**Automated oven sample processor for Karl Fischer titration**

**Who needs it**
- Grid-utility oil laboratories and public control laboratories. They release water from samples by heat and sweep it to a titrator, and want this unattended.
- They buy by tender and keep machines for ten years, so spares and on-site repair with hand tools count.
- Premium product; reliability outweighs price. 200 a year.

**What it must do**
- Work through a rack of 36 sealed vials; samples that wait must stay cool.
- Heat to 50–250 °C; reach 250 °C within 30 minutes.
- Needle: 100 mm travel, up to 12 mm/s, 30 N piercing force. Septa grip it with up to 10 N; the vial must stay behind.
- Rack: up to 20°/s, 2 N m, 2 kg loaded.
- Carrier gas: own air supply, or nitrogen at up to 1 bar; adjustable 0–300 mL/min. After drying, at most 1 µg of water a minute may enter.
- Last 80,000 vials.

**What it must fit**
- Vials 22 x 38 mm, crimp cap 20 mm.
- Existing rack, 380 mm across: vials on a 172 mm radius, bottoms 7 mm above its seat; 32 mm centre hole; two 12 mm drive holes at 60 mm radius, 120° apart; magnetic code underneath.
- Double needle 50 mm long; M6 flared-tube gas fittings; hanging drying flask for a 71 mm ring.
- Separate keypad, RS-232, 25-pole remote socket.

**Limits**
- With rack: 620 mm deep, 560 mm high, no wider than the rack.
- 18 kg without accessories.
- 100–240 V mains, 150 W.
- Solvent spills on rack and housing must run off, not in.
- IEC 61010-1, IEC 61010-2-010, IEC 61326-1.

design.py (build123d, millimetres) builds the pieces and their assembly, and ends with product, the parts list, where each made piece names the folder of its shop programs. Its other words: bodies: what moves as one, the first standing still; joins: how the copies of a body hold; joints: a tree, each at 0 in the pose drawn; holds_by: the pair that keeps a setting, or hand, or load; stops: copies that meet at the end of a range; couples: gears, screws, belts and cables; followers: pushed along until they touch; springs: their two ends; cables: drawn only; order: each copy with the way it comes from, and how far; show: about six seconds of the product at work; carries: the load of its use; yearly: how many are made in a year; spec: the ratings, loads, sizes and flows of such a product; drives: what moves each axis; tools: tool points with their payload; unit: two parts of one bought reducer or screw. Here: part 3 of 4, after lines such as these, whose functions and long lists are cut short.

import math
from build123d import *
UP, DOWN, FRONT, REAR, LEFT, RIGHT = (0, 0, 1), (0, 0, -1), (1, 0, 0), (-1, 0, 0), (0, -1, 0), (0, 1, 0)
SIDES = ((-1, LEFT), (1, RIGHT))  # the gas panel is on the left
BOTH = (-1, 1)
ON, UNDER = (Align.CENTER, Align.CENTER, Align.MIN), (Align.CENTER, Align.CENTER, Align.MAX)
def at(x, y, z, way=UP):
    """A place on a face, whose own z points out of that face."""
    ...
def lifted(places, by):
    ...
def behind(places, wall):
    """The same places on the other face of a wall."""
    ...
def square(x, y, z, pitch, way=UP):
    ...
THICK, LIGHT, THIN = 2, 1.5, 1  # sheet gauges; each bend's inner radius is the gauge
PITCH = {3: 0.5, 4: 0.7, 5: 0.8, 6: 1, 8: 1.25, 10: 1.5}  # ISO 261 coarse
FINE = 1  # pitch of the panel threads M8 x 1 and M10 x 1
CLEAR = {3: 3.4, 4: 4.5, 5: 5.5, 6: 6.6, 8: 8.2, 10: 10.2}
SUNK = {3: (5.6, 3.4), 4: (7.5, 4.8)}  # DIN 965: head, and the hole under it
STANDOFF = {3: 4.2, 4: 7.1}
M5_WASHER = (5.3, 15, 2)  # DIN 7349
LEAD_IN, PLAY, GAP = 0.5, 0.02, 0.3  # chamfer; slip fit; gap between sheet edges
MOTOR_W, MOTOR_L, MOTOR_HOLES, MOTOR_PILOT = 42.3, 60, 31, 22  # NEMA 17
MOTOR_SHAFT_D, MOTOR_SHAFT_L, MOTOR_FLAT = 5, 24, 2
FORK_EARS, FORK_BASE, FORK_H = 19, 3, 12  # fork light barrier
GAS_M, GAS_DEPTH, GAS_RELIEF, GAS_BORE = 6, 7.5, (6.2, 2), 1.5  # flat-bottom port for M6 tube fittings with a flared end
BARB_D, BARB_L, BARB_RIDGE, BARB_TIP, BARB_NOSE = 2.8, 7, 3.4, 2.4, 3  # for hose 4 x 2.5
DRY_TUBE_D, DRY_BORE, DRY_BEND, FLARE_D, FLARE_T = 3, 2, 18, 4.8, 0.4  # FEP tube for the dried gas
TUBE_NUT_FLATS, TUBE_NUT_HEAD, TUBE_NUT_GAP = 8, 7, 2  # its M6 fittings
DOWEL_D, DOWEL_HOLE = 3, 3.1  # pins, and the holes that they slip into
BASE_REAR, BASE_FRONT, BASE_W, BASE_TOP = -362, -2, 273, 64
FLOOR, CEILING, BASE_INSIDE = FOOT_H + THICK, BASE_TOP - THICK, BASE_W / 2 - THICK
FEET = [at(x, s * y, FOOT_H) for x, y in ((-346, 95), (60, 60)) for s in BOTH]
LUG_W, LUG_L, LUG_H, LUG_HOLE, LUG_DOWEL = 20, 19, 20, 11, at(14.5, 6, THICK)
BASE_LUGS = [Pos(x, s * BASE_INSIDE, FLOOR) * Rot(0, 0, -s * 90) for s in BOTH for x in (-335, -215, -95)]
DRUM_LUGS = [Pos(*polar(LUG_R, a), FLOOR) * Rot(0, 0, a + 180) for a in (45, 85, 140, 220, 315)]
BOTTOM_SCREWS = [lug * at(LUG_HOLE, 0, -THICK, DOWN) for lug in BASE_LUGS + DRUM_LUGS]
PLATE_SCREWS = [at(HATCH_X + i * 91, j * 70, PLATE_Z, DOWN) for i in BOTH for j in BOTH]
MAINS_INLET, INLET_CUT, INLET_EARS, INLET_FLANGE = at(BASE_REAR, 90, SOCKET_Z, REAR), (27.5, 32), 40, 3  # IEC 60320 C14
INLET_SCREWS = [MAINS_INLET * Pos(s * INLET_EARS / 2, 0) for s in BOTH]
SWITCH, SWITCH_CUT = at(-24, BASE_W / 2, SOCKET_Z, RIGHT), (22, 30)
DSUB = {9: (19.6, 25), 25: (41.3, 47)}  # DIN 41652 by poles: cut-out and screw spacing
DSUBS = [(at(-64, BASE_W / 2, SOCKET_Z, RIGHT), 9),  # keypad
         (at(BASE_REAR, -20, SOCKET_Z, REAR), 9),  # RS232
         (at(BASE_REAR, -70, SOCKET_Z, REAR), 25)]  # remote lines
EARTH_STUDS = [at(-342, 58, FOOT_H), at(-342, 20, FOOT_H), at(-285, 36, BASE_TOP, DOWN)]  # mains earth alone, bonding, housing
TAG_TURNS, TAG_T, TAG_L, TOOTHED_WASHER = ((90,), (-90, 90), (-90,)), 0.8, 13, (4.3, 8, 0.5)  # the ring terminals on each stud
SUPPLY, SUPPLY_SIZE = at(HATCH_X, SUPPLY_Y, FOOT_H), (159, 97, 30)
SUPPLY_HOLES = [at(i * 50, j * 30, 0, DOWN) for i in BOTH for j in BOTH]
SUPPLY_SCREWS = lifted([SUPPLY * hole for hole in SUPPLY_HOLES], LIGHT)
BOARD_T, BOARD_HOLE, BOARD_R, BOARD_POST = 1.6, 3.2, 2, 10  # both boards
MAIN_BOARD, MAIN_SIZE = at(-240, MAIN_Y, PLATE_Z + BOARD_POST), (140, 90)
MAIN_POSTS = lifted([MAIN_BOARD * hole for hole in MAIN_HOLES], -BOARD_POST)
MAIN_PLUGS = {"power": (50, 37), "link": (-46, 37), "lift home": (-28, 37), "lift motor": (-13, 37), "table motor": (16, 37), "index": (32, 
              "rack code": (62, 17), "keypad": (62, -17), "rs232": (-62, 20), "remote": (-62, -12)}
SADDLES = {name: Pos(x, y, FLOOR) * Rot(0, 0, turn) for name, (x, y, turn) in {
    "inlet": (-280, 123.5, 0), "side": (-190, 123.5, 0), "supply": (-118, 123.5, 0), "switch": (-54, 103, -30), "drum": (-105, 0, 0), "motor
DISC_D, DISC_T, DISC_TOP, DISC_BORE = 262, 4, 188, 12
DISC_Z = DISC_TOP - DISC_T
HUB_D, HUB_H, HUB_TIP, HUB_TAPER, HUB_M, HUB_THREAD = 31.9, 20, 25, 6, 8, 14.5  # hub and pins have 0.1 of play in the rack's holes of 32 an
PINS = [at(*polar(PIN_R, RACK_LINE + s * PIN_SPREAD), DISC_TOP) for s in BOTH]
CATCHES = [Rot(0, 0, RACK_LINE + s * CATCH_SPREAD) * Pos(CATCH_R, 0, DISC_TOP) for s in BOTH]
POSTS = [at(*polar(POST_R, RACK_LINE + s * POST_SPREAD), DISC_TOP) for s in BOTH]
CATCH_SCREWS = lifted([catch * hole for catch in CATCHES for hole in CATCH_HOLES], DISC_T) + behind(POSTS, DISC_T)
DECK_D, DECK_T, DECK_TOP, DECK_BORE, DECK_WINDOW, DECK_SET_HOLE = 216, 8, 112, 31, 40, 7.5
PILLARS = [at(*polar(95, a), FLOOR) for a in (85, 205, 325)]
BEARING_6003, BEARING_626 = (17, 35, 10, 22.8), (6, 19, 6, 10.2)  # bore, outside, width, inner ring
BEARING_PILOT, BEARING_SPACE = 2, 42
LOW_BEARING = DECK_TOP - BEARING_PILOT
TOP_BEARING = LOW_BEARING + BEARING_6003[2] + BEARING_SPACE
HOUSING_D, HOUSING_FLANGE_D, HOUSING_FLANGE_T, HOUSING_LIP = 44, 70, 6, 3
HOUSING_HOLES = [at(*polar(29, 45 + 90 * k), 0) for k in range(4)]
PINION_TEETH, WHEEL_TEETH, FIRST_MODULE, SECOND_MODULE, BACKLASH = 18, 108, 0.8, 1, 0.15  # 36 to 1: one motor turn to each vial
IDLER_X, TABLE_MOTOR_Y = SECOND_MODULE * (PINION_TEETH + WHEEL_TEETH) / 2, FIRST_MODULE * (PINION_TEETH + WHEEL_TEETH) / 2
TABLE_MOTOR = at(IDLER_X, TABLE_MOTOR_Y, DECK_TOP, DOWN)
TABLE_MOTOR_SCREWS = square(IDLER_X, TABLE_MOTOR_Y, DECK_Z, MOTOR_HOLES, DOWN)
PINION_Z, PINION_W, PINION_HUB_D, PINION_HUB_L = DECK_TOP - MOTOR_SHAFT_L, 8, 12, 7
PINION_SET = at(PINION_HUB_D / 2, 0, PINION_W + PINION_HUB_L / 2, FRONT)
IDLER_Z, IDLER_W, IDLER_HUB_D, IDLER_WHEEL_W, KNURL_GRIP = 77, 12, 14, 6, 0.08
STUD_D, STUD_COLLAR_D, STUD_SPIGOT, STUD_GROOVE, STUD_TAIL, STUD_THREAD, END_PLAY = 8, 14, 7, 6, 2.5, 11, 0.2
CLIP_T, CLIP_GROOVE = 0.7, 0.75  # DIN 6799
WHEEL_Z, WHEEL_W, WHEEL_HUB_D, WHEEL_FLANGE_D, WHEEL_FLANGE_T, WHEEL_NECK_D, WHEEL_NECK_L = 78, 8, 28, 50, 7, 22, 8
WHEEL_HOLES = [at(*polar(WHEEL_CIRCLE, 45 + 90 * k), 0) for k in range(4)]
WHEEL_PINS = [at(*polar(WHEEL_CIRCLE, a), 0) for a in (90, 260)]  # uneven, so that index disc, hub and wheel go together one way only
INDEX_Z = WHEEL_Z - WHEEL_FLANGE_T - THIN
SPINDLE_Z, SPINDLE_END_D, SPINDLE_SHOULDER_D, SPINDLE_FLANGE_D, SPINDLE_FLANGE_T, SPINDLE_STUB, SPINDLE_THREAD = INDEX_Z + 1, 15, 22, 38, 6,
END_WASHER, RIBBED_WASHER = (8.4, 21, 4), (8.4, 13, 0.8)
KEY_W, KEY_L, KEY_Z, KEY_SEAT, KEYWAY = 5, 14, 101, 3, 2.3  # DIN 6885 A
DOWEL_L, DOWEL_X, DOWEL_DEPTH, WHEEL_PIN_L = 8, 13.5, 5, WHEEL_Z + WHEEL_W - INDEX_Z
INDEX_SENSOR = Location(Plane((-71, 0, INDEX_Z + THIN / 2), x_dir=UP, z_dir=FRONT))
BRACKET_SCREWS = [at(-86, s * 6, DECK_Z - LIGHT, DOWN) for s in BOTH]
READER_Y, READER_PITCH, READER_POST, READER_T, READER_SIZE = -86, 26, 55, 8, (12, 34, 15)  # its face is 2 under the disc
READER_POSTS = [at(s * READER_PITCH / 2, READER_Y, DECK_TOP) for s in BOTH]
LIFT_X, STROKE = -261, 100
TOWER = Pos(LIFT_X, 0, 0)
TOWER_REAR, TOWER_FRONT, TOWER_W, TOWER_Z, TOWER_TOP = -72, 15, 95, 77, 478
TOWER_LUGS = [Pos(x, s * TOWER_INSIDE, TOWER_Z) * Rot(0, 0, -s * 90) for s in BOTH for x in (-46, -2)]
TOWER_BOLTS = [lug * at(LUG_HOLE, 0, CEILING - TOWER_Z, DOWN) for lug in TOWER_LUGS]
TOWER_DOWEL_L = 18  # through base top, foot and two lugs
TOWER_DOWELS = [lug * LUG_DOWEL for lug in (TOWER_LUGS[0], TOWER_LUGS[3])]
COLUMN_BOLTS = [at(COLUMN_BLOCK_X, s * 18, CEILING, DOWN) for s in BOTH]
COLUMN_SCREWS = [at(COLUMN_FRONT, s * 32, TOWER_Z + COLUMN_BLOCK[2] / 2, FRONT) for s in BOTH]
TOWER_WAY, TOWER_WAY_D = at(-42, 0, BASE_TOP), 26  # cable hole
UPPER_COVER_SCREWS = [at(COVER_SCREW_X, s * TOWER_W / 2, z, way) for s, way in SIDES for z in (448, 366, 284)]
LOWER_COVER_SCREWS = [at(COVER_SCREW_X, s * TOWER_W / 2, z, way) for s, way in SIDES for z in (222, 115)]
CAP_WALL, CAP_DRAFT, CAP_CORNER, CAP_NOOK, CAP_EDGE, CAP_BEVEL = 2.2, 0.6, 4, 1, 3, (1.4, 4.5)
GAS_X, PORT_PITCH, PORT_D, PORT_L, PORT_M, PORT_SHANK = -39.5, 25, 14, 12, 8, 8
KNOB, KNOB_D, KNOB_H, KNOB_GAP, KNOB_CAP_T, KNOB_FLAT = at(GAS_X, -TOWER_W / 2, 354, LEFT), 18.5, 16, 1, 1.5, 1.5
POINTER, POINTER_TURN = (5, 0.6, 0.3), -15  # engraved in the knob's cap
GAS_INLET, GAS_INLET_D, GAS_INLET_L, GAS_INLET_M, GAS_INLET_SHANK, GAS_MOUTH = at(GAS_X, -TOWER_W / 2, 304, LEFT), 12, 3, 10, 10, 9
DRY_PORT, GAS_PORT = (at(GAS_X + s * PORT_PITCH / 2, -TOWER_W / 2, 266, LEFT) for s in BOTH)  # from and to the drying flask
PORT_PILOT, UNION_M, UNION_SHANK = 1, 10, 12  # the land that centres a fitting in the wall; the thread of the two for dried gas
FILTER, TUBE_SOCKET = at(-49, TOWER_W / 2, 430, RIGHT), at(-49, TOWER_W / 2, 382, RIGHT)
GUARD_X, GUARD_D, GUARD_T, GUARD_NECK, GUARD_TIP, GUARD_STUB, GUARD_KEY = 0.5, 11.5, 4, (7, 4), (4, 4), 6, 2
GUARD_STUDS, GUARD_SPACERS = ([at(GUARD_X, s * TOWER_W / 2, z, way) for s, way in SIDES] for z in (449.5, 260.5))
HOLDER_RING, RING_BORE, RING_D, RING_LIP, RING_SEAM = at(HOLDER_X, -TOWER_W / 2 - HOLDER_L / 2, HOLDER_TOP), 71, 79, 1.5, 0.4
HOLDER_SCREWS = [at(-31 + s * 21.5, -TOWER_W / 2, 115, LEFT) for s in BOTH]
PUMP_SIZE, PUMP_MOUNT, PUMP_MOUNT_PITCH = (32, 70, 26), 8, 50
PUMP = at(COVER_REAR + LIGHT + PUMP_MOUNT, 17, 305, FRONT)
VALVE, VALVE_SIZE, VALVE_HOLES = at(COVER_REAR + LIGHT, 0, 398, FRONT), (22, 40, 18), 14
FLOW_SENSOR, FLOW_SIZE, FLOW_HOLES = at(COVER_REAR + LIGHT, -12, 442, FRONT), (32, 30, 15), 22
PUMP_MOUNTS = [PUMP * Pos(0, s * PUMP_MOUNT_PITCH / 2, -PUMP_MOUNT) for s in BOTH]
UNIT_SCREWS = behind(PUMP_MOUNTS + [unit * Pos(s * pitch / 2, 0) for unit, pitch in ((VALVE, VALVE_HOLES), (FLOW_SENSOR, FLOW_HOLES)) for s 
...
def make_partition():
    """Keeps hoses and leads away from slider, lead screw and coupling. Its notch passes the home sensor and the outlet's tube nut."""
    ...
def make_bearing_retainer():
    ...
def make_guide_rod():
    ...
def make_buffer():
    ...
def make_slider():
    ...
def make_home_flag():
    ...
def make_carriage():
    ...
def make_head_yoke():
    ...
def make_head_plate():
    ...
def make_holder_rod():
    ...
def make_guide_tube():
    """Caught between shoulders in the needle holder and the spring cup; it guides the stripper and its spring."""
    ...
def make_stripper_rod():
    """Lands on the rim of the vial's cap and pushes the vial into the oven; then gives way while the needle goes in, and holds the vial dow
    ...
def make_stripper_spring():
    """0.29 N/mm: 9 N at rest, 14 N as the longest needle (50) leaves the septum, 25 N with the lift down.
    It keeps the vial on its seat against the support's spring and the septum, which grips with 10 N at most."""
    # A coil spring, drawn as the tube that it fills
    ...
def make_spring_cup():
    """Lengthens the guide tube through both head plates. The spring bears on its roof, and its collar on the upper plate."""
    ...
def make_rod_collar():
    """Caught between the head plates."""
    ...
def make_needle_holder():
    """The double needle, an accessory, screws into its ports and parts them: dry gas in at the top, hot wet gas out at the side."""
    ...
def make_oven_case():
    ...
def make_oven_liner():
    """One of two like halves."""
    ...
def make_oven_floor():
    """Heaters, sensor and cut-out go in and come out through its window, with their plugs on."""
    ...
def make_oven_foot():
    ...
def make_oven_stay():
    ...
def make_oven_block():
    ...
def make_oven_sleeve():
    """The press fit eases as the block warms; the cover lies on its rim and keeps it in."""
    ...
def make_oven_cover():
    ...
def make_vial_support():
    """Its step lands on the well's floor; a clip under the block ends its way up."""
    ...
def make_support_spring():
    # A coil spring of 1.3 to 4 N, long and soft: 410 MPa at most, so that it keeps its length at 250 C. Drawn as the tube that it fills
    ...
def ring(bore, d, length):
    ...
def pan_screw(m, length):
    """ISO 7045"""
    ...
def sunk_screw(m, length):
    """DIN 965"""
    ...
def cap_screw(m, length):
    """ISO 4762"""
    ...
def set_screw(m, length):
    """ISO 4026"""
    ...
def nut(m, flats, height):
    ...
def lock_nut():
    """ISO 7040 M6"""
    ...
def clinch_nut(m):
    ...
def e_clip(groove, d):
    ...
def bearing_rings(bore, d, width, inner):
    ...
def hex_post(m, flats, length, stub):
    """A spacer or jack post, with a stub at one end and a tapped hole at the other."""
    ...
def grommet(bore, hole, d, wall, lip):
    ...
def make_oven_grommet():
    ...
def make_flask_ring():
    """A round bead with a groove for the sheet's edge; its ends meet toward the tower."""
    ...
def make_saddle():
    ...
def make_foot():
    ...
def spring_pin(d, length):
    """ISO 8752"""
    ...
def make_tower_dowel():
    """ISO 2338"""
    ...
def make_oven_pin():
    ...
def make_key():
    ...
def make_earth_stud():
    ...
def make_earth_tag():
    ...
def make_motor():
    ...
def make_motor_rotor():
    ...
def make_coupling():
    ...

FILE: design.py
def make_lead_screw():
    journal, start, top = MOTOR_SHAFT_D - PLAY, SCREW_Z + SCREW_JOURNAL, TOP_BLOCK_TOP + SCREW_STUB
    with BuildPart() as screw:
        turned([(0, SCREW_Z), (journal, SCREW_Z), (journal, start), (SCREW_D, start), (SCREW_D, SCREW_BEARING), (BEARING_626[0], SCREW_BEARING), (BEARING_626[0], top), (0, top)])
        block((MOTOR_FLAT, SCREW_D), across(SCREW_D), (SCREW_Z, start - 2), Mode.SUBTRACT)
    return screw.part

def make_lead_nut():
    bore = SCREW_D + 0.1
    with BuildPart() as part:
        turned([(bore, -NUT_FLANGE_T), (NUT_FLANGE_D, -NUT_FLANGE_T), (NUT_FLANGE_D, 0), (NUT_D, 0), (NUT_D, NUT_L - NUT_FLANGE_T), (bore, NUT_L - NUT_FLANGE_T)])
        holes(lifted(NUT_SCREWS, SLIDER_Z + NUT_FLANGE_T), 3.5, NUT_FLANGE_T)
    return part.part


def make_bush():
    bore, seat = ROD_D + 0.06, BUSH_D + 2 * PLAY
    with BuildPart() as bush:
        turned([(bore, -BUSH_L), (seat - 0.6, -BUSH_L), (seat, 0.6 - BUSH_L), (seat, 0), (BUSH_FLANGE_D, 0), (BUSH_FLANGE_D, BUSH_FLANGE_T), (bore, BUSH_FLANGE_T)])
    return bush.part


def make_stem_bush():
    with BuildPart() as bush:
        turned(tube_profile(STEM_D + 0.06, STEM_BUSH_D + 2 * PLAY, WELL_Z - CORE_Z, 0.2))
    return bush.part


def make_stop_collar():
    with BuildPart() as collar:
        turned(tube_profile(ROD_D + PLAY, STOP_D, STOP_L))
        holes([at(-STOP_D / 2, 0, STOP_L / 2, REAR)], 5, STOP_D / 2)
    return collar.part


def make_fork_sensor():
    with BuildPart() as sensor:
        Box(FORK_EARS + 6, 7, FORK_BASE, align=ON)
        for s in BOTH:
            block((s * 1.6, s * 6.1), across(7), (0, FORK_H))
        holes(lifted(ears(Pos()), FORK_BASE), CLEAR[3], FORK_BASE)
    return sensor.part


def make_rack_reader():
    with BuildPart() as reader:
        Box(*READER_SIZE, align=ON)
        Box(READER_PITCH + 10, 10, READER_T, align=ON)
        holes([at(s * READER_PITCH / 2, 0, READER_T) for s in BOTH], CLEAR[4], READER_T)
    return reader.part


def make_supply():
    length, width, height = SUPPLY_SIZE
    with BuildPart() as supply:
        Box(*SUPPLY_SIZE, align=ON)
        block((length / 2 - 14, length / 2), across(width), (14, height - 1), Mode.SUBTRACT)  # terminal strip, under its cover
        holes(SUPPLY_HOLES, 3, 6)
    return supply.part


def make_mains_inlet():
    with BuildPart() as inlet:
        with BuildSketch():
            RectangleRounded(INLET_EARS + 9, INLET_CUT[1] + 3, 5)
        extrude(amount=INLET_FLANGE)
        with BuildSketch():
            RectangleRounded(INLET_CUT[0] - 0.5, INLET_CUT[1] - 0.5, 1.5)
        extrude(amount=-20)
        cut_out([at(0, -5, INLET_FLANGE)], 24, 16, 3, 17)
        cut_out([at(0, 10, INLET_FLANGE)], 22, 8, 1, 1)  # fuse drawer
        for x, y in ((-7, -3), (7, -3), (0, -7)):
            block((x - 1, x + 1), (y - 2, y + 2), (-26, 0))  # pin and tab
        holes([at(s * INLET_EARS / 2, 0, INLET_FLANGE) for s in BOTH], CLEAR[3], INLET_FLANGE)
    return inlet.part


def make_mains_switch():
    width, height = SWITCH_CUT[0] - 0.4, SWITCH_CUT[1] - 0.4
    with BuildPart() as switch:
        Box(width + 3.4, height + 3.4, 2, align=ON)
        Box(width, height, 18, align=UNDER)
        with BuildSketch(Plane.YZ):
            Polygon((-12, 2), (12, 2), (12, 7), (0, 3.5), (-12, 3), align=None)  # rocker
            for s in BOTH:
                Polygon(*[(s * (height / 2 - 1), -9), (s * height / 2, -9), (s * (height / 2 + 0.7), -THICK), (s * (height / 2 - 1), -THICK)][::s], align=None)  # snap catch
        extrude(amount=8, both=True)
    return switch.part


def dsub(poles):
    """Its flange lies on the wall's inner face."""
    cut, screws = DSUB[poles]
    with BuildPart() as socket:
        Box(screws + 6, 12.5, 4, align=UNDER)
        Box(cut, 10, 9, align=UNDER)
        with BuildSketch():
            Trapezoid(screws - 8.7, 8, 80)
        extrude(amount=6)
        holes([at(s * screws / 2, 0, 0) for s in BOTH], 3, 4)
    return socket.part


def barb(place):
    with Locations(place):
        Cylinder(BARB_D / 2, BARB_L - BARB_NOSE, align=ON)
    with Locations(place * Pos(0, 0, BARB_L)):
        Cone(BARB_RIDGE / 2, BARB_TIP / 2, BARB_NOSE, align=UNDER)


PUMP_BARBS = [at(s * 8, PUMP_SIZE[1] / 2, 14, RIGHT) for s in BOTH]  # out, in
VALVE_BARBS = [at(x, -12, VALVE_SIZE[2]) for x in (-7, 0, 7)]  # nitrogen, common, air
FLOW_BARBS = [at(s * 8, 0, FLOW_SIZE[2]) for s in BOTH]  # out, in
THROTTLE_BARBS = [at(0, s * 8, -depth, way) for (s, way), depth in zip(SIDES, (14, 22))]


def make_pump():
    width, length, height = PUMP_SIZE
    with BuildPart() as pump:
        block(across(width), (0, length / 2), (0, height))
        block(across(width - 12), across(length), (0, 6))
        with Locations(at(0, 0, height / 2 + 1, LEFT)):
            Cylinder(12, length / 2, align=ON)  # motor
        for place in PUMP_BARBS:
            barb(place)
        holes([at(0, s * PUMP_MOUNT_PITCH / 2, 0, DOWN) for s in BOTH], 3, 6)
    return pump.part


def make_pump_mount():
    with BuildPart() as mount:
        Cylinder(4, PUMP_MOUNT, align=ON)
        Cylinder(1.5, PUMP_MOUNT + 5, align=ON)
        holes([at(0, 0, 0, DOWN)], 3, 4)
    return mount.part


def gas_unit(size, pitch, barbs):
    with BuildPart() as unit:
        Box(*size, align=ON)
        chamfer(unit.edges().filter_by(Axis.Z), 1.5)
        for place in barbs:
            barb(place)
        holes([at(s * pitch / 2, 0, 0, DOWN) for s in BOTH], 3, 6)
    return unit.part


def make_throttle():
    with BuildPart() as valve:
        block(across(16), across(16), (-30, -THICK))
        with Locations((0, 0, -THICK)):
            Cylinder(PORT_M / 2, 7.5, align=ON)
        for place in THROTTLE_BARBS:
            barb(place)
        holes([at(0, 0, 5.5)], 4.1, 25.5)
    return valve.part


def make_throttle_stem():
    with BuildPart() as stem:
        turned([(0, -20), (4, -20), (4, 14), (0, 14)])
        block((KNOB_FLAT, 4), across(4), (6, 14), Mode.SUBTRACT)
    return stem.part


def make_knob():
    top = KNOB_GAP + KNOB_H
    with BuildPart() as knob:
        turned([(16, KNOB_GAP), (KNOB_D + 1, KNOB_GAP), (KNOB_D, top), (15, top), (15, top - 2), (3.97, top - 2), (3.97, 6.5), (16, 6.5)])
        block((KNOB_FLAT, 4), across(4), (6.5, top - 2))
    return knob.part


def make_knob_cap():
    top = KNOB_GAP + KNOB_H
    with BuildPart() as cap:
        turned([(0, top - 2), (15, top - 2), (15, top), (KNOB_D, top), (KNOB_D - 0.6, top + KNOB_CAP_T), (0, top + KNOB_CAP_T)])
        with Locations(Rot(0, 0, POINTER_TURN) * Pos(KNOB_D / 2 - POINTER[0] / 2, 0, top + KNOB_CAP_T)):
            Box(*POINTER, align=UNDER, mode=Mode.SUBTRACT)
    return cap.part


def make_dust_filter():
    with BuildPart() as disc:
        turned([(GAS_BORE, -PORT_SHANK - BARB_L), *barb_profile(-PORT_SHANK), (PORT_M, -PORT_SHANK), (PORT_M, 0), (14, 0), (14, 3), (38, 5), (38, 11), (8, 14), (6, 20), (GAS_BORE, 20)])
    return disc.part


def make_dry_tube():
    """Takes the dried gas from the flask's port straight to the outlet: it meets nothing that takes up or lets in water.
    The nuts are slid on before the ends are flared, and press the flares on the sockets' floors."""
    with BuildPart() as tube:
        with BuildLine() as way:
            FilletPolyline(DRY_FLOORS[0].position, *DRY_WAY, DRY_FLOORS[1].position, radius=DRY_BEND)
        with BuildSketch(DRY_FLOORS[0]):
            Circle(DRY_TUBE_D / 2)
            Circle(DRY_BORE / 2, mode=Mode.SUBTRACT)
        sweep(path=way.wire())
        with BuildSketch(*DRY_FLOORS):
            Circle(FLARE_D / 2)
            Circle(DRY_BORE / 2, mode=Mode.SUBTRACT)
        extrude(amount=FLARE_T)
    return tube.part


def make_tube_nut():
    """The pressure ring is drawn as its tip"""
    end, bore = GAS_RELIEF[1] - GAS_DEPTH, DRY_TUBE_D + 0.2
    with BuildPart() as part:
        turned([(0, -GAS_DEPTH), (FLARE_D, -GAS_DEPTH), (FLARE_D, end), (GAS_M, end + LEAD_IN), (GAS_M, TUBE_NUT_GAP), (0, TUBE_NUT_GAP)])
        hexagon(TUBE_NUT_FLATS, TUBE_NUT_GAP, TUBE_NUT_HEAD)
        holes([at(0, 0, TUBE_NUT_GAP + TUBE_NUT_HEAD)], bore, TUBE_NUT_GAP + TUBE_NUT_HEAD + GAS_DEPTH)
    return part.part


def make_tube_socket():
    with BuildPart() as socket:
        turned([(0, -13), (GAS_INLET_M, -13), (GAS_INLET_M, 0), (14, 0), (14, 2), (11, 2), (11, 8), (8, 8), (8, 2), (0, 2)])
    return socket.part


def cartridge(d, length):
    with BuildPart() as part:
        Cylinder(d / 2 - PLAY, length, align=UNDER)
    return part.part


def make_insulation():
    with BuildPart() as mat:
        with BuildSketch(Pos(CORE_X, 0, FLOOR_TOP)):
            RectangleRounded(CORE_W + 2 * MAT_T, CORE_W + 2 * MAT_T, MAT_T)
            Rectangle(CORE_W, CORE_W, mode=Mode.SUBTRACT)
        extrude(amount=MAT_TOP - FLOOR_TOP)
        holes(lifted(HEATER_SETS + PROBE_SETS, MAT_T), KEY_HOLE, MAT_T)
    return mat.part


def fan_frame(thickness):
    with BuildSketch() as frame:
        RectangleRounded(FAN_W, FAN_W, 4)
        Circle(FAN_BORE / 2, mode=Mode.SUBTRACT)
    extrude(frame.sketch, thickness)
    holes(square(0, 0, thickness, FAN_HOLES), CLEAR[3], thickness)


def make_fan():
    with BuildPart() as fan:
        fan_frame(FAN_T)
        Cylinder(10, FAN_T, align=ON)
        with PolarLocations(14, 7), Locations(Pos(0, 0, FAN_T / 2) * Rot(30, 0, 0)):
            Box(9, 7, 0.8)  # blades
        for turn in (0, 90):
            Box(FAN_W - 1, 2, 0.8, rotation=(0, 0, turn), align=ON)
    return fan.part


def make_fan_guard():
    with BuildPart() as guard:
        fan_frame(FAN_GUARD_T)
        for d in (10, 20, 30):
            add(ring(d - 3, d, FAN_GUARD_T))
        for turn in (0, 90):
            Box(FAN_W - 1, 1.5, FAN_GUARD_T, rotation=(0, 0, turn), align=ON)
    return guard.part


# ---- Places that follow from the above
LUGS = {"Lug": BASE_LUGS + DRUM_LUGS, "Tower lug": [TOWER * lug for lug in TOWER_LUGS]}
BASE_DOWEL_HOLES = [at(x, y, BASE_TOP) for x, y, z in [(TOWER * pin).position for pin in TOWER_DOWELS] + [(NEEDLE * pin).position for pin in OVEN_PINS]]
PARTITION_SCREWS = lifted(PARTITION_LOW_SCREWS + PARTITION_TOP_SCREWS, THIN)
JACK_POSTS = [post for socket in DSUBS for post in jack_posts(*socket)]
COVER_SCREWS = UPPER_COVER_SCREWS + LOWER_COVER_SCREWS
BLOCK_SCREWS = MOTOR_BLOCK_SCREWS + TOP_BLOCK_SCREWS + COLUMN_TOP_SCREWS
BOARD_POSTS = MAIN_POSTS + [TOWER * post for post in HEAT_POSTS]
SENSOR_SCREWS = ears(INDEX_SENSOR) + [TOWER * ear for ear in ears(HOME_SENSOR)]
ROD_SCREWS = [at(0, s * ROD_Y, z, way) for z, way in ((MOTOR_BLOCK_Z, DOWN), (TOP_BLOCK_TOP, UP)) for s in BOTH]
PANEL_NUTS = [*behind([GAS_PORT, FILTER], THICK), KNOB]
TUBE_NUTS = lifted(DRY_FLOORS, FLARE_T + GAS_DEPTH)
EARTH_TAGS = [stud * Pos(0, 0, THICK + k * TAG_T) * Rot(0, 0, turn) for stud, turns in zip(EARTH_STUDS, TAG_TURNS) for k, turn in enumerate(turns)]
EARTH_WASHERS = [stud * Pos(0, 0, THICK + len(turns) * TAG_T) for stud, turns in zip(EARTH_STUDS, TAG_TURNS)]
SPINDLE_END = at(0, 0, INDEX_Z, DOWN)
MOTOR_PINION = Pos(IDLER_X, TABLE_MOTOR_Y, PINION_Z)
LIFT_SHAFT = TOWER * Rot(0, 0, 180)  # its flats face the open rear
# Self-clinching nuts, by the piece that they are pressed into; in the oven's stainless sheet, nuts and standoffs are of the hardened kind
M4_NUTS = {**{f"{name}-{k}": [lug * at(LUG_HOLE, 0, THICK)] for name, lugs in LUGS.items() for k, lug in enumerate(lugs, 1)},
           "Chassis-1": behind(PLATE_SCREWS, LIGHT + THICK),
           "Tower housing-1": [TOWER * p for p in behind(GUARD_STUDS + GUARD_SPACERS + HOLDER_SCREWS, THICK)],
           "Oven foot-1": [NEEDLE * p for p in behind(TAB_SCREWS, THIN + LIGHT) + behind(OVEN_BOLTS, THICK + LIGHT)],
           "Oven case-1": [NEEDLE * p for p in behind(STAY_SCREWS, THIN)]}
M3_NUTS = {"Chassis-1": behind(INLET_SCREWS, THICK),
           "Sensor bracket-1": behind(ears(INDEX_SENSOR), LIGHT),
           "Upper cover-1": [TOWER * p for p in behind(UPPER_COVER_SCREWS, THICK + LIGHT)],
           "Lower cover-1": [TOWER * p for p in behind(LOWER_COVER_SCREWS, THICK + LIGHT)],
           "Front column-1": [TOWER * p for p in behind(STAY_BACK_SCREWS, THICK)],
           "Oven floor-1": [NEEDLE * p for p in behind(FLOOR_SCREWS, 2 * THIN)]}


def copies(piece, places, frame=Pos()):
    return [frame * place * piece for place in places]


if __name__ == "__main__":
    motor, rotor, sensor = make_motor(), make_motor_rotor(), make_fork_sensor()
    spindle_inner, spindle_outer = bearing_rings(*BEARING_6003)
    screw_inner, screw_outer = bearing_rings(*BEARING_626)
    spindle_bearings = [Pos(0, 0, LOW_BEARING), Pos(0, 0, TOP_BEARING)]
    half_tooth = 180 / PINION_TEETH
    assembly = Compound(children=[
        Pos() * make_chassis(),  # Chassis-1
        Pos() * make_base_housing(),  # Base housing-1
        Pos() * make_drum(),  # Drum-1
        *copies(make_lug(), LUGS["Lug"]),  # Lug
        *copies(make_tower_lug(), LUGS["Tower lug"]),  # Tower lug
        *copies(clinch_nut(4), sum(M4_NUTS.values(), [])),  # Clinch nut M4
        *copies(clinch_nut(3), sum(M3_NUTS.values(), [])),  # Clinch nut M3
        *copies(make_foot(), FEET),  # Foot
        *copies(make_saddle(), SADDLES.values()),  # Wire saddle
        *copies(pan_screw(4, 8), BOTTOM_SCREWS),  # Bottom screw
        Pos() * make_service_plate(),  # Service plate-1
        *copies(pan_screw(4, 8), PLATE_SCREWS),  # Plate screw
        SUPPLY * make_supply(),  # Power supply-1
        *copies(pan_screw(3, 5), SUPPLY_SCREWS),  # Supply screw
        *copies(ring(3, STANDOFF[3], BOARD_POST), BOARD_POSTS),  # Board standoff
        MAIN_BOARD * make_processor_board(),  # Processor board-1
        TOWER * HEAT_BOARD * make_heater_board(),  # Heater board-1
        *copies(pan_screw(3, 6), lifted(BOARD_POSTS, BOARD_POST + BOARD_T)),  # Board screw
        *copies(make_earth_stud(), EARTH_STUDS),  # Earth stud
        *copies(make_earth_tag(), EARTH_TAGS),  # Earth tag
        *copies(ring(*TOOTHED_WASHER), EARTH_WASHERS),  # Earth lock washer
        *copies(nut(4, 7, 3.2), lifted(EARTH_WASHERS, TOOTHED_WASHER[2])),  # Earth nut
        MAINS_INLET * make_mains_inlet(),  # Mains inlet-1
        *copies(pan_screw(3, 8), lifted(INLET_SCREWS, INLET_FLANGE)),  # Inlet screw
        SWITCH * make_mains_switch(),  # Mains switch-1
        *copies(dsub(9), lifted([place for place, poles in DSUBS[:2]], -THICK)),  # Serial socket
        DSUBS[2][0] * Pos(0, 0, -THICK) * dsub(25),  # Remote socket-1
        *copies(hex_post(3, 5, 4, 6), JACK_POSTS),  # Jack post
        TOWER * TOWER_WAY * grommet(TOWER_WAY_D - 4, TOWER_WAY_D, TOWER_WAY_D + 4, THICK, 1.5),  # Tower grommet-1
        NEEDLE * OVEN_WAY * make_oven_grommet(),  # Oven grommet-1
        *copies(make_pillar(), PILLARS),  # Pillar
        *copies(pan_screw(5, 12), behind(PILLARS, THICK)),  # Pillar screw
        Pos() * make_deck(),  # Deck-1
        *copies(ring(*M5_WASHER), lifted(PILLARS, DECK_TOP - FLOOR)),  # Deck washer
        *copies(cap_screw(5, 20), lifted(PILLARS, DECK_TOP - FLOOR + M5_WASHER[2])),  # Deck screw
        Pos(0, 0, DECK_TOP) * make_bearing_housing(),  # Bearing housing-1
        *copies(cap_screw(4, 12), lifted(HOUSING_HOLES, DECK_TOP + HOUSING_FLANGE_T)),  # Housing screw
        *copies(spindle_inner, spindle_bearings),  # Spindle bearing inner ring
        *copies(spindle_outer, spindle_bearings),  # Spindle bearing outer ring
        Pos(0, 0, TOP_BEARING - BEARING_SPACE) * make_outer_spacer(),  # Outer spacer-1
        Pos(0, 0, TOP_BEARING - BEARING_SPACE) * make_inner_spacer(),  # Inner spacer-1
        Pos() * make_spindle(),  # Spindle-1
        at(SPINDLE_END_D / 2 - KEY_SEAT, 0, KEY_Z, FRONT) * make_key(),  # Key-1
        Pos() * make_wheel_hub(),  # Wheel hub-1
        Pos(0, 0, WHEEL_Z) * make_table_wheel(),  # Table wheel-1
        Pos(0, 0, INDEX_Z) * make_index_disc(),  # Index disc-1
        *copies(cap_screw(4, 16), behind(lifted(WHEEL_HOLES, INDEX_Z), 0)),  # Wheel screw
        *copies(spring_pin(DOWEL_D, WHEEL_PIN_L), lifted(WHEEL_PINS, INDEX_Z)),  # Wheel pin
        SPINDLE_END * ring(*END_WASHER),  # Spindle washer-1
        SPINDLE_END * Pos(0, 0, END_WASHER[2]) * ring(*RIBBED_WASHER),  # Spindle lock washer-1
        SPINDLE_END * Pos(0, 0, END_WASHER[2] + RIBBED_WASHER[2]) * cap_screw(8, 20),  # Spindle screw-1
        Pos(IDLER_X, 0, 0) * make_idler_stud(),  # Idler stud-1
        Pos(IDLER_X, 0, DECK_TOP) * ring(*M5_WASHER),  # Stud washer-1
        Pos(IDLER_X, 0, DECK_TOP + M5_WASHER[2]) * cap_screw(5, 12),  # Stud screw-1
        Pos(IDLER_X, 0, IDLER_Z) * Rot(0, 0, half_tooth) * make_idler_pinion(),  # Idler pinion-1
        Pos(IDLER_X, 0, IDLER_Z + IDLER_W) * make_idler_wheel(),  # Idler wheel-1
        Pos(IDLER_X, 0, IDLER_Z - CLIP_T) * e_clip(STUD_GROOVE, 12),  # Idler clip-1
        *copies(motor, [TABLE_MOTOR * Rot(0, 0, 90), TOWER * Pos(0, 0, MOTOR_BLOCK_Z)]),  # Stepper motor
        *copies(rotor, [TABLE_MOTOR, LIFT_SHAFT * Pos(0, 0, MOTOR_BLOCK_Z)]),  # Stepper rotor
        *copies(cap_screw(3, 12), TABLE_MOTOR_SCREWS),  # Table motor screw
        MOTOR_PINION * make_motor_pinion(),  # Motor pinion-1
        MOTOR_PINION * PINION_SET * set_screw(3, 4),  # Pinion set screw-1
        Pos() * make_sensor_bracket(),  # Sensor bracket-1
        *copies(pan_screw(3, 8), BRACKET_SCREWS),  # Bracket screw
        *copies(sensor, [INDEX_SENSOR, TOWER * HOME_SENSOR]),  # Fork sensor
        *copies(pan_screw(3, 8), lifted(SENSOR_SCREWS, FORK_BASE)),  # Sensor screw
        *copies(hex_post(4, 7, READER_POST, 7), READER_POSTS),  # Reader post
        Pos(0, READER_Y, DECK_TOP + READER_POST) * make_rack_reader(),  # Rack reader-1
        *copies(pan_screw(4, 14), lifted(READER_POSTS, READER_POST + READER_T)),  # Reader screw
        Pos(DOWEL_X, 0, DISC_Z - DOWEL_DEPTH) * spring_pin(DOWEL_D, DOWEL_L),  # Dowel-1
        Pos() * make_turntable_disc(),  # Turntable disc-1
        Pos(0, 0, DISC_TOP) * make_rack_hub(),  # Rack hub-1
        *copies(make_drive_pin(), PINS),  # Drive pin
        *copies(lock_nut(), behind(PINS, DISC_T)),  # Pin nut
        *copies(make_rack_catch(), CATCHES),  # Rack catch
        *copies(make_rack_post(), POSTS),  # Rack post
        *copies(pan_screw(3, 8), CATCH_SCREWS),  # Catch screw
        TOWER * make_tower_foot(),  # Tower foot-1
        TOWER * make_tower_housing(),  # Tower housing-1
        *copies(make_tower_dowel(), lifted(TOWER_DOWELS, (CEILING - TOWER_Z - THICK - TOWER_DOWEL_L) / 2), TOWER),  # Tower dowel
        *copies(cap_screw(4, 20), TOWER_BOLTS, TOWER),  # Tower bolt
        TOWER * make_front_column(),  # Front column-1
        TOWER * make_column_block(),  # Column block-1
        *copies(cap_screw(4, 25), COLUMN_BOLTS, TOWER),  # Column bolt
        *copies(pan_screw(3, 8), COLUMN_SCREWS, TOWER),  # Column screw
        TOWER * make_upper_cover(),  # Upper cover-1
        TOWER * make_lower_cover(),  # Lower cover-1
        *copies(sunk_screw(3, 6), COVER_SCREWS, TOWER),  # Cover screw
        TOWER * make_tower_cap(),  # Tower cap-1
        *copies(pan_screw(4, 12), lifted(CAP_SCREWS, CAP_WALL), TOWER),  # Cap screw
        TOWER * make_flask_holder(),  # Flask holder-1
        TOWER * HOLDER_RING * make_flask_ring(),  # Flask ring-1
        *copies(pan_screw(4, 8), lifted(HOLDER_SCREWS, LIGHT), TOWER),  # Holder screw
        *copies(make_guard_stud(), GUARD_STUDS, TOWER),  # Guard stud
        *copies(make_guard_spacer(), GUARD_SPACERS, TOWER),  # Guard spacer

        *copies(pan_screw(4, 10), lifted(GUARD_SPACERS, GUARD_T), TOWER),  # Guard screw
        TOWER * GAS_PORT * make_gas_port(),  # Gas port-1
        TOWER * DRY_PORT * make_dry_port(),  # Dry port-1
        TOWER * GAS_OUTLET * make_gas_outlet(),  # Gas outlet-1
        TOWER * make_dry_tube(),  # Dry tube-1
        *copies(make_tube_nut(), TUBE_NUTS, TOWER),  # Tube nut
        TOWER * GAS_INLET * make_gas_inlet(),  # Gas inlet-1
        TOWER * FILTER * make_dust_filter(),  # Dust filter-1
        TOWER * TUBE_SOCKET * make_tube_socket(),  # Tube socket-1
        *copies(nut(8, 13, 4), [place * Rot(0, 0, 90) for place in PANEL_NUTS], TOWER),  # Panel nut M8
        *copies(nut(10, 16, 5), [place * Rot(0, 0, 90) for place in behind([GAS_INLET, TUBE_SOCKET, DRY_PORT], THICK)], TOWER),  # Panel nut M10
        TOWER * KNOB * make_throttle(),  # Needle valve-1
        TOWER * KNOB * make_throttle_stem(),  # Needle valve stem-1
        TOWER * KNOB * make_knob(),  # Flow knob-1
        TOWER * KNOB * make_knob_cap(),  # Knob cap-1
        TOWER * PUMP * make_pump(),  # Air pump-1
        *copies(make_pump_mount(), PUMP_MOUNTS, TOWER),  # Pump mount
        TOWER * VALVE * gas_unit(VALVE_SIZE, VALVE_HOLES, VALVE_BARBS),  # Solenoid valve-1
        TOWER * FLOW_SENSOR * gas_unit(FLOW_SIZE, FLOW_HOLES, FLOW_BARBS),  # Flow sensor-1
        *copies(pan_screw(3, 5), UNIT_SCREWS, TOWER),  # Unit screw
        TOWER * make_motor_block(),  # Motor block-1
        TOWER * make_top_block(),  # Top block-1
        TOWER * make_partition(),  # Partition-1
        *copies(pan_screw(3, 6), PARTITION_SCREWS, TOWER),  # Partition screw
        *copies(sunk_screw(4, 8), BLOCK_SCREWS, TOWER),  # Block screw
        *copies(cap_screw(3, 10), LIFT_MOTOR_SCREWS, TOWER),  # Lift motor screw
        *copies(make_guide_rod(), [Pos(0, s * ROD_Y, ROD_Z) for s in BOTH], TOWER),  # Guide rod
        *copies(cap_screw(5, 16), ROD_SCREWS, TOWER),  # Rod screw
        *copies(make_stop_collar(), [Pos(0, s * ROD_Y, STOP_Z) for s in BOTH], TOWER),  # Stop collar
        *copies(set_screw(5, 5), [at(-STOP_D / 2, s * ROD_Y, STOP_Z + STOP_L / 2, REAR) for s in BOTH], TOWER),  # Stop set screw
        *copies(make_buffer(), [Pos(0, s * ROD_Y, z) for z in (STOP_Z + STOP_L, TOP_BLOCK_Z - BUFFER_L) for s in BOTH], TOWER),  # Buffer
        LIFT_SHAFT * Pos(0, 0, COUPLING_Z) * make_coupling(),  # Coupling-1
        *copies(set_screw(4, 6), [at(MOTOR_FLAT + 6, 0, COUPLING_Z + z, FRONT) for z in COUPLING_SETS], LIFT_SHAFT),  # Coupling set screw
        LIFT_SHAFT * make_lead_screw(),  # Lead screw-1
        TOWER * Pos(0, 0, SCREW_BEARING) * screw_inner,  # Screw bearing inner ring-1
        TOWER * Pos(0, 0, SCREW_BEARING) * screw_outer,  # Screw bearing outer ring-1
        TOWER * Pos(0, 0, TOP_BLOCK_TOP) * lock_nut(),  # Bearing nut-1
        TOWER * make_bearing_retainer(),  # Bearing retainer-1
        *copies(pan_screw(3, 8), lifted(RETAINER_SCREWS, THICK), TOWER),  # Retainer screw
        TOWER * make_slider(),  # Slider-1
        *copies(make_bush(), BUSHES, TOWER),  # Bush
        TOWER * Pos(0, 0, SLIDER_Z) * make_lead_nut(),  # Lead nut-1
        *copies(cap_screw(3, 10), lifted(NUT_SCREWS, NUT_FLANGE_T), TOWER),  # Nut screw
        TOWER * make_home_flag(),  # Home flag-1
        *copies(pan_screw(3, 6), lifted(FLAG_SCREWS, THIN), TOWER),  # Flag screw
        NEEDLE * make_carriage(),  # Carriage-1
        *copies(cap_screw(4, 10), lifted(CARRIAGE_SCREWS, CARRIAGE_T), TOWER),  # Carriage screw
        *copies(make_head_plate(), HEAD_PLATES, NEEDLE),  # Head plate
        NEEDLE * make_head_yoke(),  # Head yoke-1
        *copies(sunk_screw(4, 12), CHEEK_SCREWS + EAR_SCREWS + YOKE_SCREWS, NEEDLE),  # Head screw
        NEEDLE * Pos(*HANGERS[1], HEAD_TOP) * make_rod_collar(),  # Rod collar-1
        NEEDLE * Pos(*HANGERS[1], COLLAR_SET_Z) * at(HANGER_D / 2 + 3, 0, 0, FRONT) * set_screw(3, 3),  # Collar set screw-1
        NEEDLE * Pos(*HANGERS[0], GUIDE_Z) * make_guide_tube(),  # Guide tube-1
        NEEDLE * Pos(*HANGERS[0]) * make_spring_cup(),  # Spring cup-1
        NEEDLE * Pos(*HANGERS[0], STRIPPER_TOP) * make_stripper_spring(),  # Stripper spring-1
        NEEDLE * Pos(*HANGERS[0], STRIPPER_TIP) * Rot(0, 0, HANGER_TURN) * make_stripper_rod(),  # Stripper rod-1
        NEEDLE * Pos(*HANGERS[1], HOLDER_ROD_Z) * Rot(0, 0, HANGER_TURN) * make_holder_rod(),  # Holder rod-1
        NEEDLE * NEEDLE_HOLDER * make_needle_holder(),  # Needle holder-1
        *copies(spring_pin(CROSS_PIN_D, CROSS_PIN_L), lifted(CROSS_PINS, -CROSS_PIN_L - GAP), NEEDLE * NEEDLE_HOLDER),  # Cross pin
        NEEDLE * make_oven_foot(),  # Oven foot-1
        *copies(make_oven_pin(), OVEN_PINS, NEEDLE),  # Oven pin
        *copies(pan_screw(4, 8), OVEN_BOLTS, NEEDLE),  # Oven bolt
        NEEDLE * make_oven_case(),  # Oven case-1
        *copies(pan_screw(4, 8), CASE_SCREWS + TAB_SCREWS, NEEDLE),  # Case screw
        NEEDLE * make_oven_stay(),  # Oven stay-1
        *copies(pan_screw(4, 8), lifted(STAY_SCREWS, LIGHT), NEEDLE),  # Stay screw
        *copies(pan_screw(3, 6), lifted(STAY_BACK_SCREWS, LIGHT), TOWER),  # Stay back screw
        *copies(make_oven_liner(), LINERS, NEEDLE),  # Oven liner
        *copies(ring(4, STANDOFF[4], LINER_POST_L), [liner * post for liner in LINERS for post in LINER_POSTS], NEEDLE),  # Liner standoff
        NEEDLE * make_oven_floor(),  # Oven floor-1
        *copies(pan_screw(3, 6), FLOOR_SCREWS, NEEDLE),  # Liner screw
        *copies(ring(3.2, CERAMIC_D, CERAMIC_L), CORE_FEET, NEEDLE),  # Ceramic spacer
        *copies(pan_screw(3, 16), lifted(CORE_FEET, CERAMIC_L + THIN), NEEDLE),  # Oven block screw
        NEEDLE * make_oven_block(),  # Oven block-1
        NEEDLE * Pos(0, 0, CORE_Z) * make_stem_bush(),  # Stem bush-1
        NEEDLE * Pos(0, 0, WELL_Z) * make_oven_sleeve(),  # Oven sleeve-1
        *copies(cartridge(HEATER_D, HEATER_L), HEATERS, NEEDLE),  # Heater cartridge
        NEEDLE * PROBES[0] * cartridge(PROBE_D, PROBE_L),  # Temperature sensor-1
        NEEDLE * PROBES[1] * cartridge(PROBE_D, PROBE_L),  # Thermal cut-out-1
        *copies(set_screw(3, 3), lifted(HEATER_SETS, 3 - HEATER_WALL - PLAY) + lifted(PROBE_SETS, 3 - PROBE_WALL - PLAY), NEEDLE),  # Cartridge set screw
        NEEDLE * make_insulation(),  # Insulation-1
        NEEDLE * make_oven_cover(),  # Oven cover-1
        *copies(pan_screw(3, 8), LID_SCREWS, NEEDLE),  # Oven cover screw
        NEEDLE * make_vial_support(),  # Vial support-1
        NEEDLE * Pos(0, 0, WELL_Z) * make_support_spring(),  # Support spring-1
        NEEDLE * Pos(0, 0, CORE_Z - CLIP_T) * e_clip(STEM_GROOVE, 11),  # Support clip-1
        NEEDLE * at(OVEN_REAR + THIN, 0, FAN_Z, FRONT) * make_fan(),  # Fan-1
        NEEDLE * at(OVEN_REAR, 0, FAN_Z, REAR) * make_fan_guard(),  # Fan guard-1
        *copies(pan_screw(3, 14), lifted(FAN_SCREWS, FAN_GUARD_T), NEEDLE),  # Fan screw
        *copies(nut(3, 5.5, 2.4), behind(FAN_SCREWS, THIN + FAN_T), NEEDLE),  # Fan nut
    ])

# ---- The product
ENAMEL, BLACK, BRIGHT = "#d3d5d6 paint", "#26272c anodised aluminium", "stainless steel"
STEEL, ALU, BENT_ALU, STAINLESS, STAINLESS_SHEET = "steel DC01", "aluminium 6061-T6", "aluminium 5052-H32", "stainless steel 303", "stainless steel 304"


def made(name, material, finish, **more):
    return {name: {"folder": name.lower().replace(" ", "_"), "material": material, "finish": finish, **more}}


def standard(size, *names, finish=BRIGHT):
    return {name: {"bought": size, "finish": finish} for name in names}


def unit(name, what, finish, grams, threads=(), **more):
    return {name: {"bought": what, "finish": finish, "grams": grams, "threads": list(threads), **more}}


def thread(male, m, place, start, end, pitch=None):
    """A thread along a place's own z."""
    ends = [list((place * Pos(0, 0, z)).position) for z in (start, end)]
    return {"male": male, "d": m, "pitch": pitch or PITCH[m], "from": ends[0], "to": ends[1]}


def sockets(m, places, depth):
    return [thread(False, m, place, 0, -depth) for place in places]


def sunk(name, m, length):
    return unit(name, f"countersunk cross-recess screw DIN 965 M{m}x{length} A2", BRIGHT, round(m * m * length / 130, 1), [thread(True, m, Pos(), (m - SUNK[m][0]) / 2, -length)], material=STAINLESS_SHEET)


MOTOR = "stepper motor NEMA 17, 42 x 60, two phases 1.2 A, 0.65 N m"
LEAD_SCREW = "lead screw set Tr8x2 with turned ends and flanged bronze nut"
THROTTLE = "needle valve for panel mounting, 0 to 300 mL/min, with friction packing"
pieces = {
    **made("Chassis", STEEL, ENAMEL), **made("Base housing", STEEL, ENAMEL), **made("Drum", STEEL, ENAMEL), **made("Lug", STEEL, ENAMEL), **made("Tower lug", STEEL, ENAMEL),
    **made("Service plate", STEEL, "zinc steel"), **made("Processor board", "FR4", "green"), **made("Heater board", "FR4", "green"),
    **made("Pillar", ALU, "aluminium"), **made("Deck", ALU, "aluminium"), **made("Bearing housing", ALU, "aluminium"),
    **made("Outer spacer", ALU, "aluminium"), **made("Inner spacer", ALU, "aluminium"), **made("Wheel hub", ALU, "aluminium"),
    **made("Spindle", STAINLESS, BRIGHT, threads=[thread(True, HUB_M, Pos(), DISC_TOP + SPINDLE_STUB, DISC_TOP - LEAD_IN + 2 * PITCH[HUB_M])]),
    **made("Table wheel", "acetal (POM)", "white plastic"), **made("Idler wheel", "acetal (POM)", "white plastic"),
    **made("Idler pinion", "brass C360", "brass"), **made("Motor pinion", "brass C360", "brass"), **made("Idler stud", STAINLESS, BRIGHT),
    **made("Index disc", STAINLESS_SHEET, BRIGHT), **made("Sensor bracket", STEEL, "zinc steel"), **made("Turntable disc", ALU, ENAMEL),
    **made("Rack hub", STAINLESS, BRIGHT, threads=sockets(HUB_M, [at(0, 0, 0, DOWN)], HUB_THREAD)),
    **made("Drive pin", STAINLESS, BRIGHT), **made("Rack catch", STAINLESS, BRIGHT), **made("Rack post", STAINLESS, BRIGHT),
    **made("Tower foot", ALU, ENAMEL), **made("Tower housing", STEEL, ENAMEL), **made("Front column", STEEL, ENAMEL), **made("Column block", ALU, "aluminium"),
    **made("Upper cover", STEEL, ENAMEL), **made("Lower cover", STEEL, ENAMEL), **made("Tower cap", "ABS", "#2f8794 plastic"), **made("Flask holder", STEEL, ENAMEL),
    **made("Guard stud", STAINLESS, BRIGHT), **made("Guard spacer", "acetal (POM)", "white plastic"),
    **made("Gas port", "acetal (POM)", "white plastic"), **made("Gas inlet", STAINLESS, BRIGHT), **made("Dry port", "acetal (POM)", "white plastic"),
    **made("Gas outlet", "acetal (POM)", "white plastic", threads=[thread(True, UNION_M, Pos(), -UNION_SHANK, -2 * FINE, FINE)]),
    **made("Motor block", ALU, BLACK), **made("Top block", ALU, BLACK), **made("Slider", ALU, BLACK), **made("Bearing retainer", STAINLESS_SHEET, BRIGHT),
    **made("Guide rod", "hardened shaft steel", "chrome"), **made("Buffer", "rubber NBR", "black rubber"), **made("Home flag", STAINLESS_SHEET, BRIGHT), **made("Partition", STEEL, "zinc steel"),
    **made("Carriage", BENT_ALU, BLACK), **made("Head yoke", BENT_ALU, BLACK), **made("Head plate", "acetal (POM)", "#26272a plastic"), **made("Rod collar", STAINLESS, "blackened steel"),
    **made("Holder rod", STAINLESS, BRIGHT), **made("Needle holder", "PTFE", "#dcdad4 plastic"),
    **made("Guide tube", STAINLESS_SHEET, BRIGHT), **made("Stripper rod", STAINLESS, BRIGHT), **made("Stripper spring", "spring steel", "blackened steel"), **made("Spring cup", STAINLESS, "blackened steel"),
    **made("Oven foot", STEEL, ENAMEL), **made("Oven case", STEEL, ENAMEL), **made("Oven stay", STEEL, ENAMEL),
    **made("Oven liner", STAINLESS_SHEET, BRIGHT), **made("Oven floor", STAINLESS_SHEET, BRIGHT), **made("Oven block", ALU, "aluminium"),
    **made("Oven sleeve", STAINLESS, BRIGHT), **made("Oven cover", "polyimide", "brown plastic"), **made("Vial support", STAINLESS, BRIGHT), **made("Support spring", STAINLESS_SHEET, BRIGHT),
    **standard("ISO7045 M3x5", "Unit screw", "Supply screw"), **standard("ISO7045 M3x6", "Board screw", "Flag screw", "Stay back screw", "Liner screw", "Partition screw"),
    **standard("ISO7045 M3x8", "Inlet screw", "Bracket screw", "Sensor screw", "Catch screw", "Column screw", "Retainer screw", "Oven cover screw"),
    **standard("ISO7045 M3x14", "Fan screw"), **standard("ISO7045 M3x16", "Oven block screw"),
    **standard("ISO7045 M4x8", "Bottom screw", "Plate screw", "Holder screw", "Oven bolt", "Case screw", "Stay screw"), **standard("ISO7045 M4x10", "Guard screw"),
    **standard("ISO7045 M4x12", "Cap screw"), **standard("ISO7045 M4x14", "Reader screw"), **standard("ISO7045 M5x12", "Pillar screw"),
    **standard("ISO4762 M3x10", "Lift motor screw", "Nut screw"), **standard("ISO4762 M3x12", "Table motor screw"),
    **standard("ISO4762 M4x10", "Carriage screw"), **standard("ISO4762 M5x12", "Stud screw"), **standard("ISO4762 M4x12", "Housing screw"), **standard("ISO4762 M4x16", "Wheel screw"),
    **standard("ISO4762 M4x20", "Tower bolt"), **standard("ISO4762 M4x25", "Column bolt"), **standard("ISO4762 M5x16", "Rod screw"), **standard("ISO4762 M5x20", "Deck screw"),
    **standard("ISO4762 M8x20", "Spindle screw"), **standard("ISO2338 3x18", "Tower dowel"),
    **standard("ISO4026 M3x3", "Collar set screw", "Cartridge set screw"), **standard("ISO4026 M3x4", "Pinion set screw"),
    **standard("ISO4026 M4x6", "Coupling set screw"), **standard("ISO4026 M5x5", "Stop set screw"),
    **sunk("Cover screw", 3, 6), **sunk("Block screw", 4, 8), **sunk("Head screw", 4, 12),
    **standard("ISO4032 M3", "Fan nut"), **standard("ISO4032 M4", "Earth nut"), **standard("ISO7040 M6", "Pin nut", "Bearing nut"),
    **standard("ISO4035 M8x1", "Panel nut M8"), **standard("ISO4035 M10x1", "Panel nut M10"),
    **standard("CLINCH M3", "Clinch nut M3"), **standard("CLINCH M4", "Clinch nut M4"), **standard("STUD M4x12", "Earth stud"),
    **standard("STANDOFF M3x10", "Board standoff"), **standard("STANDOFF M4x15", "Liner standoff"),
    **standard("DIN6799 6", "Idler clip"), **standard("DIN6799 5", "Support clip"), **standard("FOOT 20x10", "Foot", finish="black rubber"),
    **unit("Dowel", "slotted spring pin ISO 8752 3x8", "blackened steel", 0.3, material="spring steel"), **unit("Wheel pin", "slotted spring pin ISO 8752 3x16", "blackened steel", 0.6, material="spring steel"),
    **unit("Cross pin", "slotted spring pin ISO 8752 2x16 A2", BRIGHT, 0.3, material="stainless spring steel 301"), **unit("Oven pin", "self-clinching pilot pin 3 x 6", BRIGHT, 0.4),
    **unit("Deck washer", "heavy washer DIN 7349 M5", "zinc steel", 2.4), **unit("Spindle lock washer", "ribbed lock washer M8, 8.4 x 13 x 0.8", "zinc steel", 0.5),
    **standard("BEARING 6003", "Spindle bearing inner ring", "Spindle bearing outer ring"), **standard("BEARING 626", "Screw bearing inner ring", "Screw bearing outer ring"),
    **unit("Key", "parallel key DIN 6885 A 5x5x14", "steel", 2.5), **unit("Spindle washer", "heavy washer DIN 7349 M8", "zinc steel", 9), **unit("Stud washer", "heavy washer DIN 7349 M5", "zinc steel", 2.4),
    **unit("Earth tag", "crimp ring terminal M4", "brass", 1, material="brass C260"), **unit("Earth lock washer", "toothed lock washer DIN 6798 A M4", "zinc steel", 0.14),
    **unit("Jack post", "D-sub jack post M3", BRIGHT, 1, [thread(True, 3, Pos(), 0, -6)]),
    **unit("Reader post", "hexagon spacer M4 x 55, male and female", "brass", 18, [thread(True, 4, Pos(), 0, -7), *sockets(4, [at(0, 0, READER_POST)], 8)]),
    **unit("Ceramic spacer", "steatite spacer 6 x 3.2 x 10", "white plastic", 0.6, material="ceramic"),
    **unit("Tower grommet", "rubber grommet for a 26 mm hole", "black rubber", 2, material="rubber"), **unit("Oven grommet", "silicone sleeve grommet for a 22 mm hole", "black rubber", 3, material="silicone"),
    **unit("Wire saddle", "push-in wire saddle 12 x 16 for a 4.8 mm hole", "white plastic", 0.6, material="PA6"),
    **unit("Stem bush", "graphite bronze plain bearing 6 x 8 x 10, dry running to 350 C", "bronze", 1.6, material="graphite bronze"),
    **unit("Flask ring", "rubber edge trim for 1.5 mm sheet, cut to a 74 mm hole", "#c4c5c3 plastic", 4, material="rubber"),
    **unit("Power supply", "enclosed power supply with terminal cover, 100 to 240 V in, 24 V 6.5 A 150 W out", "aluminium", 480, sockets(3, SUPPLY_HOLES, 6)),
    **unit("Mains inlet", "IEC C14 mains inlet 250 V 10 A with fuse T 3.15 A", "black plastic", 20),
    **unit("Mains switch", "double-pole snap-in rocker switch 250 V 10 A", "black plastic", 12, material="PA6"),
    **unit("Serial socket", "D-sub 9 panel socket", "zinc steel", 8, sockets(3, [at(s * DSUB[9][1] / 2, 0, 0) for s in BOTH], 4)),
    **unit("Remote socket", "D-sub 25 panel socket", "zinc steel", 14, sockets(3, [at(s * DSUB[25][1] / 2, 0, 0) for s in BOTH], 4)),
    **unit("Stepper motor", MOTOR, "#8b8f96 paint", 370, sockets(3, square(0, 0, 0, MOTOR_HOLES), 5)), **unit("Stepper rotor", MOTOR, "steel", 130),
    **unit("Lead screw", LEAD_SCREW, BRIGHT, 100, [thread(True, 6, Pos(), TOP_BLOCK_TOP + SCREW_STUB, TOP_BLOCK_TOP - 1)]), **unit("Lead nut", LEAD_SCREW, "bronze", 13),
    **unit("Coupling", "helical beam coupling 19 x 25, bores 5 and 5", "aluminium", 16, sockets(4, [at(COUPLING_D / 2, 0, z, FRONT) for z in COUPLING_SETS], 7)),
    **unit("Bush", "flanged polymer plain bearing 10 x 12 x 13", "#4a4a48 plastic", 1, material="acetal (POM)"),
    **unit("Stop collar", "shaft collar DIN 705 A 10", "zinc steel", 18, sockets(5, [at(-STOP_D / 2, 0, STOP_L / 2, REAR)], 5)),
    **unit("Fork sensor", "fork light barrier sensor 5 V, 3 mm slot", "black plastic", 3), **unit("Rack reader", "Hall sensor bar 5 V, six tracks", "black plastic", 8),
    **unit("Air pump", "diaphragm gas pump 24 V 3 W, 0.5 L/min", "#3a3c40 plastic", 120, sockets(3, [at(0, s * PUMP_MOUNT_PITCH / 2, 0, DOWN) for s in BOTH], 6)),
    **unit("Pump mount", "anti-vibration mount 8 x 8, M3 male and female", "black rubber", 2, [thread(True, 3, Pos(), PUMP_MOUNT, PUMP_MOUNT + 5), *sockets(3, [at(0, 0, 0, DOWN)], 4)]),
    **unit("Solenoid valve", "3/2 solenoid valve 24 V 2 W", "black plastic", 55, sockets(3, [at(s * VALVE_HOLES / 2, 0, 0, DOWN) for s in BOTH], 6)),
    **unit("Flow sensor", "thermal gas mass flow sensor 0 to 500 mL/min, to 1.7 bar, 5 V", "black plastic", 15, sockets(3, [at(s * FLOW_HOLES / 2, 0, 0, DOWN) for s in BOTH], 6)),
    **unit("Needle valve", THROTTLE, "brass", 50, [thread(True, PORT_M, Pos(), 5.5, -THICK, FINE)]), **unit("Needle valve stem", THROTTLE, BRIGHT, 4),
    **unit("Flow knob", "push-on knob 18.5 mm for a 4 mm shaft with a flat", "#c8c8c4 plastic", 5), **unit("Knob cap", "push-on cap for an 18.5 mm knob", "#2a8797 plastic", 1),
    **unit("Dust filter", "disc dust filter 38 mm with M8x1 stub", "white plastic", 8, [thread(True, PORT_M, Pos(), 0, -PORT_SHANK, FINE)]),
    **unit("Dry tube", "FEP tube 3 x 2, 252 long, flared at both ends", "white plastic", 2, material="FEP", flexible=True),
    **unit("Tube nut", "M6 tube fitting with pressure ring, for flared FEP tube 3 x 2", "white plastic", 1, [thread(True, GAS_M, Pos(), TUBE_NUT_GAP, GAS_RELIEF[1] - GAS_DEPTH)], material="PVDF"),
    **unit("Tube socket", "round panel socket, two poles, 24 V 2 A", BRIGHT, 8, [thread(True, GAS_INLET_M, Pos(), 0, -13, FINE)]),
    **unit("Heater cartridge", "cartridge heater 6.5 x 50, 24 V 41 W", BRIGHT, 9), **unit("Temperature sensor", "Pt100 temperature sensor class A, four wires, 4 x 30, to 400 C", BRIGHT, 3),
    **unit("Thermal cut-out", "thermal cut-out 280 C 10 A, in a 4 x 30 sheath", BRIGHT, 3),
    **unit("Insulation", "mineral fibre insulating mat 4 mm, to 700 C", "#e6e0cf plastic", 12, material="mineral fibre"),
    **unit("Fan", "fan 40 x 40 x 6, 24 V 1 W", "black plastic", 9), **unit("Fan guard", "finger guard for a 40 mm fan", "black plastic", 3),
}


def some(name, first, last=None):
    """Copies first to last; with one number, so many from the first on."""
    first, last = (1, first) if last is None else (first, last)
    return [f"{name}-{k}" for k in range(first, last + 1)]


def one(*names):
    return [f"{name}-1" for name in names]


def put(names, way, travel=40):
    return {"put": [names] if isinstance(names, str) else names, "from": list(way), "travel": travel}


def drive_in(name, places, first=1, travel=20):
    """Fasteners, each along its own axis: one step for each direction."""
    ways = {}
    for k, place in enumerate(places, first):
        ways.setdefault(tuple(round(c) for c in place.z_axis.direction), []).append(f"{name}-{k}")
    return [put(names, way, travel) for way, names in ways.items()]


def group(name, first, *steps):
    return {"group": name, "steps": [{"put": [first]}, *steps]}


NUT_HOSTS = {f"Clinch nut M{m}-{k}": (host, place) for m, nuts in ((4, M4_NUTS), (3, M3_NUTS))
             for k, (host, place) in enumerate([(host, place) for host, places in nuts.items() for place in places], 1)}


def clinch(*hosts):
    ways = {}
    for name, (host, place) in NUT_HOSTS.items():
        if host in hosts:
            ways.setdefault(tuple(round(c) for c in place.z_axis.direction), []).append(name)
    return [put(names, way, 8) for way, names in ways.items()]


def cable(d, finish, *corners):
    """Straight runs between the corners, with bends of a little over three diameters."""
    points = [Vector(corner) for corner in corners]
    ways = [(b - a).normalized() for a, b in zip(points, points[1:])]
    through = [(points[0], ways[0])]
    for corner, before, after in zip(points[1:], ways, ways[1:]):
        reach = max(3.2 * d * math.tan(math.radians(before.get_angle(after)) / 2), d)
        through += [(corner - before * reach, before), (corner + after * reach, after)]
    through.append((points[-1], ways[-1]))
    return {"d": d, "finish": finish, "through": [["frame", [round(c, 2) for c in point], [round(c, 3) for c in way]] for point, way in through]}


def leads(d, finish, *corners):
    """Both leads of a part, side by side."""
    return [cable(d, finish, *[Vector(corner) + (0, s * (d / 2 + 0.05), 0) for corner in corners]) for s in BOTH]


def tower(x, y, z):
    return x + LIFT_X, y, z


def from_main(plug, level):
    """Out of a socket on the processor board, up to the height of its run."""
    x, y, z = (MAIN_BOARD * Pos(*MAIN_PLUGS[plug], BOARD_T)).position
    return (x, y, z), (x, y, level)
